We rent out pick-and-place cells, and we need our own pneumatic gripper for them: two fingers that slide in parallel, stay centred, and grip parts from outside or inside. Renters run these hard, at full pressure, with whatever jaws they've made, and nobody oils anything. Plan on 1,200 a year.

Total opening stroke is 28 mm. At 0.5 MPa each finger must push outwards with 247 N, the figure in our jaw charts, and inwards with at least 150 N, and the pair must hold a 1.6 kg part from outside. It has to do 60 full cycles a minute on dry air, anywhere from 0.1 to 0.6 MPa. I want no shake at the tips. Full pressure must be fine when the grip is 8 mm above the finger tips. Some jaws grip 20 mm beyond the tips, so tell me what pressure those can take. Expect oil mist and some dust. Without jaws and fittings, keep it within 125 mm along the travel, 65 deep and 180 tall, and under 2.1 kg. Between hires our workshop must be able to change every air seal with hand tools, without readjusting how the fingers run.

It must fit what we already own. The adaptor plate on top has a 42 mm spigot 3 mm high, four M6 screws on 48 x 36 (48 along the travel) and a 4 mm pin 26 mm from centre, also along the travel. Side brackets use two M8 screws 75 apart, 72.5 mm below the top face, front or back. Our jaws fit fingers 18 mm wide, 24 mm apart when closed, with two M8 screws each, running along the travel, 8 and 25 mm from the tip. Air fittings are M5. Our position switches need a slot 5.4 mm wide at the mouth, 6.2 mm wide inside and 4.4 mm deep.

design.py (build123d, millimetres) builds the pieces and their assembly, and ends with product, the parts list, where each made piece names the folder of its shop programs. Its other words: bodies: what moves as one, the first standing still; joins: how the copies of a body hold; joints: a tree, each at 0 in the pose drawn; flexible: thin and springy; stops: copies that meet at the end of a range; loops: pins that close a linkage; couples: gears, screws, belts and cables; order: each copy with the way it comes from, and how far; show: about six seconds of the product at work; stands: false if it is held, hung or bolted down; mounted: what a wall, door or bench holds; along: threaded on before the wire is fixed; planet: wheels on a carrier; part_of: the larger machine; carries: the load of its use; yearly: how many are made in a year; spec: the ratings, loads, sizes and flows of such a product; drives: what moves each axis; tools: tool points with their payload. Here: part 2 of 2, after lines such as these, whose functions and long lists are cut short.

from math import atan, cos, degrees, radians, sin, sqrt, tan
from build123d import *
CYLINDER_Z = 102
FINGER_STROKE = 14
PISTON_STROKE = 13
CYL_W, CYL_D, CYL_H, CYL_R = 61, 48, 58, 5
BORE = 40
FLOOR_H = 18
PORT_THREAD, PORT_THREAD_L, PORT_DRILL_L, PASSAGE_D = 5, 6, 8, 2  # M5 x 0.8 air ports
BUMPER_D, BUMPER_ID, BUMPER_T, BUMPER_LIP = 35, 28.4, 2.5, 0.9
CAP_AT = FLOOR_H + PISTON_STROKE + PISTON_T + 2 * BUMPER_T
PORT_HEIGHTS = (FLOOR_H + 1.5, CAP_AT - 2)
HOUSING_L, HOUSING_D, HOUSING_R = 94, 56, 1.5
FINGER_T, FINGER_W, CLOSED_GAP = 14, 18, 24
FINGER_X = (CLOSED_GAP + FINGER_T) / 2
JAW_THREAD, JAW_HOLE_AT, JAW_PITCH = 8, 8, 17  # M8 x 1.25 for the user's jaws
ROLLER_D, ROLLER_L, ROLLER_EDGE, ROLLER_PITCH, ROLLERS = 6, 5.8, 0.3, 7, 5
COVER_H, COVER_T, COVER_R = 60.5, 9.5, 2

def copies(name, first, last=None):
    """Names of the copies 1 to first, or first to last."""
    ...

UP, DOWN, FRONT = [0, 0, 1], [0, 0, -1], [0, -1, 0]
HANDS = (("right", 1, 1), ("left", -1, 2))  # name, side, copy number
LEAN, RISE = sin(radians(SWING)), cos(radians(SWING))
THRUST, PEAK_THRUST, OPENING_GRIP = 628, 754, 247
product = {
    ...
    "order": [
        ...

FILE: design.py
        # Barrel and seals are greased; a blade in the fork holds the rod while its screw is tightened
        {"put": ["@piston"], "from": UP, "travel": 35},
        {"put": ["Piston screw-1"], "from": UP, "travel": 40},
        {"group": "cap", "steps": [{"put": ["Cap-1"]}, {"put": ["Cap seal-1"], "from": DOWN, "travel": 10}]},
        {"put": ["@cap"], "from": UP, "travel": 20},
        {"put": ["Retaining ring-1"], "from": UP, "travel": 12},
        {"put": ["Housing-1"], "from": DOWN, "travel": 25},
        {"put": copies("Cylinder screw", 4), "from": DOWN, "travel": 65},
        {"put": copies("Guide dowel", 2), "from": DOWN, "travel": 20},
        # Both forks and the pivot hole of each lever are packed with grease
        *[{"put": [f"Lever-{n}"], "path": [[s * 14 * RISE, 0, -14 * LEAN], [s * 50, 0, 0]]} for hand, s, n in HANDS],
        *[{"put": [f"Lever shaft-{n}"], "from": [0, -s, 0], "travel": 62} for hand, s, n in HANDS],
        {"put": copies("Shaft set screw", 2), "from": DOWN, "travel": 40},
        # The rear rails are tightened against their wall; each front rail hangs on its middle screw, dry and loose
        {"group": "guide", "steps": [
            {"put": ["Guide-1"]},
            {"put": copies("Rail", 4), "from": DOWN, "travel": 20},
            {"put": copies("Rail screw", 4) + copies("Rail screw", 7, 10), "from": DOWN, "travel": 25},
        ]},
        # Its bolts pass no rail: at mid-stroke the guide comes off with its fingers, and keeps its preload
        {"put": ["@guide"], "from": DOWN, "travel": 20},
        {"put": copies("Guide bolt", 2), "from": DOWN, "travel": 40},
        *[step for hand, s, n in HANDS for step in (
            {"group": f"{hand} finger", "steps": [{"put": [f"Finger-{n}"]}, {"put": [f"Finger pin-{n}"], "from": [0, -s, 0], "travel": 25}]},
            {"put": [f"@{hand} finger"], "path": [[-s * 4 * LEAN, 0, -4 * RISE], [0, 0, -75]]},
            # With the slide held against the guide, each greased strip slides in whole, its end rollers turned to bear a pull on the finger
            *[{"put": [f"Roller cage-{c}", *copies("Roller", ROLLERS * (c - 1) + 1, ROLLERS * c)], "from": [s, 0, 0], "travel": 50}
              for c in (2 * n - 1, 2 * n)],
            # The set screw, behind the middle roller, takes up the play; only then are the front rail's three screws tightened and locked
            {"put": [f"Preload screw-{n}"], "from": FRONT, "travel": 10},
            {"put": copies("Rail screw", 6 * n - 1, 6 * n), "from": DOWN, "travel": 65},
            {"put": [f"Roller stop-{n}"], "from": [s, 0, 0], "travel": 10},
            {"put": copies("Stop screw", 2 * n - 1, 2 * n), "from": [s, 0, 0], "travel": 15},
        )],
        *[step for hand, s, n in HANDS for step in (
            {"put": [f"End cover-{n}"], "from": [s, 0, 0], "travel": 15},
            {"put": copies("Cover screw", 4 * n - 3, 4 * n), "from": [s, 0, 0], "travel": 20},
        )],
        {"put": ["Label-1"], "from": FRONT, "travel": 10},
    ],
    "show": [
        {"move": {"piston": PISTON_STROKE}, "seconds": 1.5},
        {"move": {"piston": 0}, "seconds": 1.5},
        *[{"move": {"piston": to}, "seconds": 0.5} for to in (PISTON_STROKE, 0) * 3],
    ],
    "stands": False,  # in use it is bolted to its host
    "mounted": ["Housing-1"],
    "part_of": "pick-and-place robot",
    "carries": [{"on": copies("Finger", 2), "newtons": 16}],
    "spec": {
        "grams": 1900,
        "size": [HOUSING_L + 2 * COVER_T, HOUSING_D, CYLINDER_Z + CYL_H],
        "mates": [["Cylinder-1", "M5"], ["Cylinder-1", "M6"], ["Housing-1", "M8"], ["Finger-1", "M8"], ["Finger-2", "M8"]],
        "work": [{"drive": "piston", "by": "fluid", "out": f"{hand} finger", "travel": FINGER_STROKE, "newtons": OPENING_GRIP, "rated": THRUST}
                 for hand, s, n in HANDS],
        "loads": [
            {"in": "Cylinder-1", "bar": 6},
            *[{"on": f"Finger-{n}", "newtons": OPENING_GRIP * 6 / 5, "way": [-s, 0, 0], "at": [s * (FINGER_X + FINGER_T / 2), 0, JAW_HOLE_AT]}
              for hand, s, n in HANDS],
        ],
        "flows": [{"of": "air", "bar": 6, "bore": PASSAGE_D, "in": [CYL_W / 2 - 1, 0, CYLINDER_Z + port], "out": [(BORE + BUMPER_D) / 4, 0, CYLINDER_Z + room]}
                  for port, room in zip(PORT_HEIGHTS, (FLOOR_H + BUMPER_T, CAP_AT - BUMPER_T / 2))],
    },
}
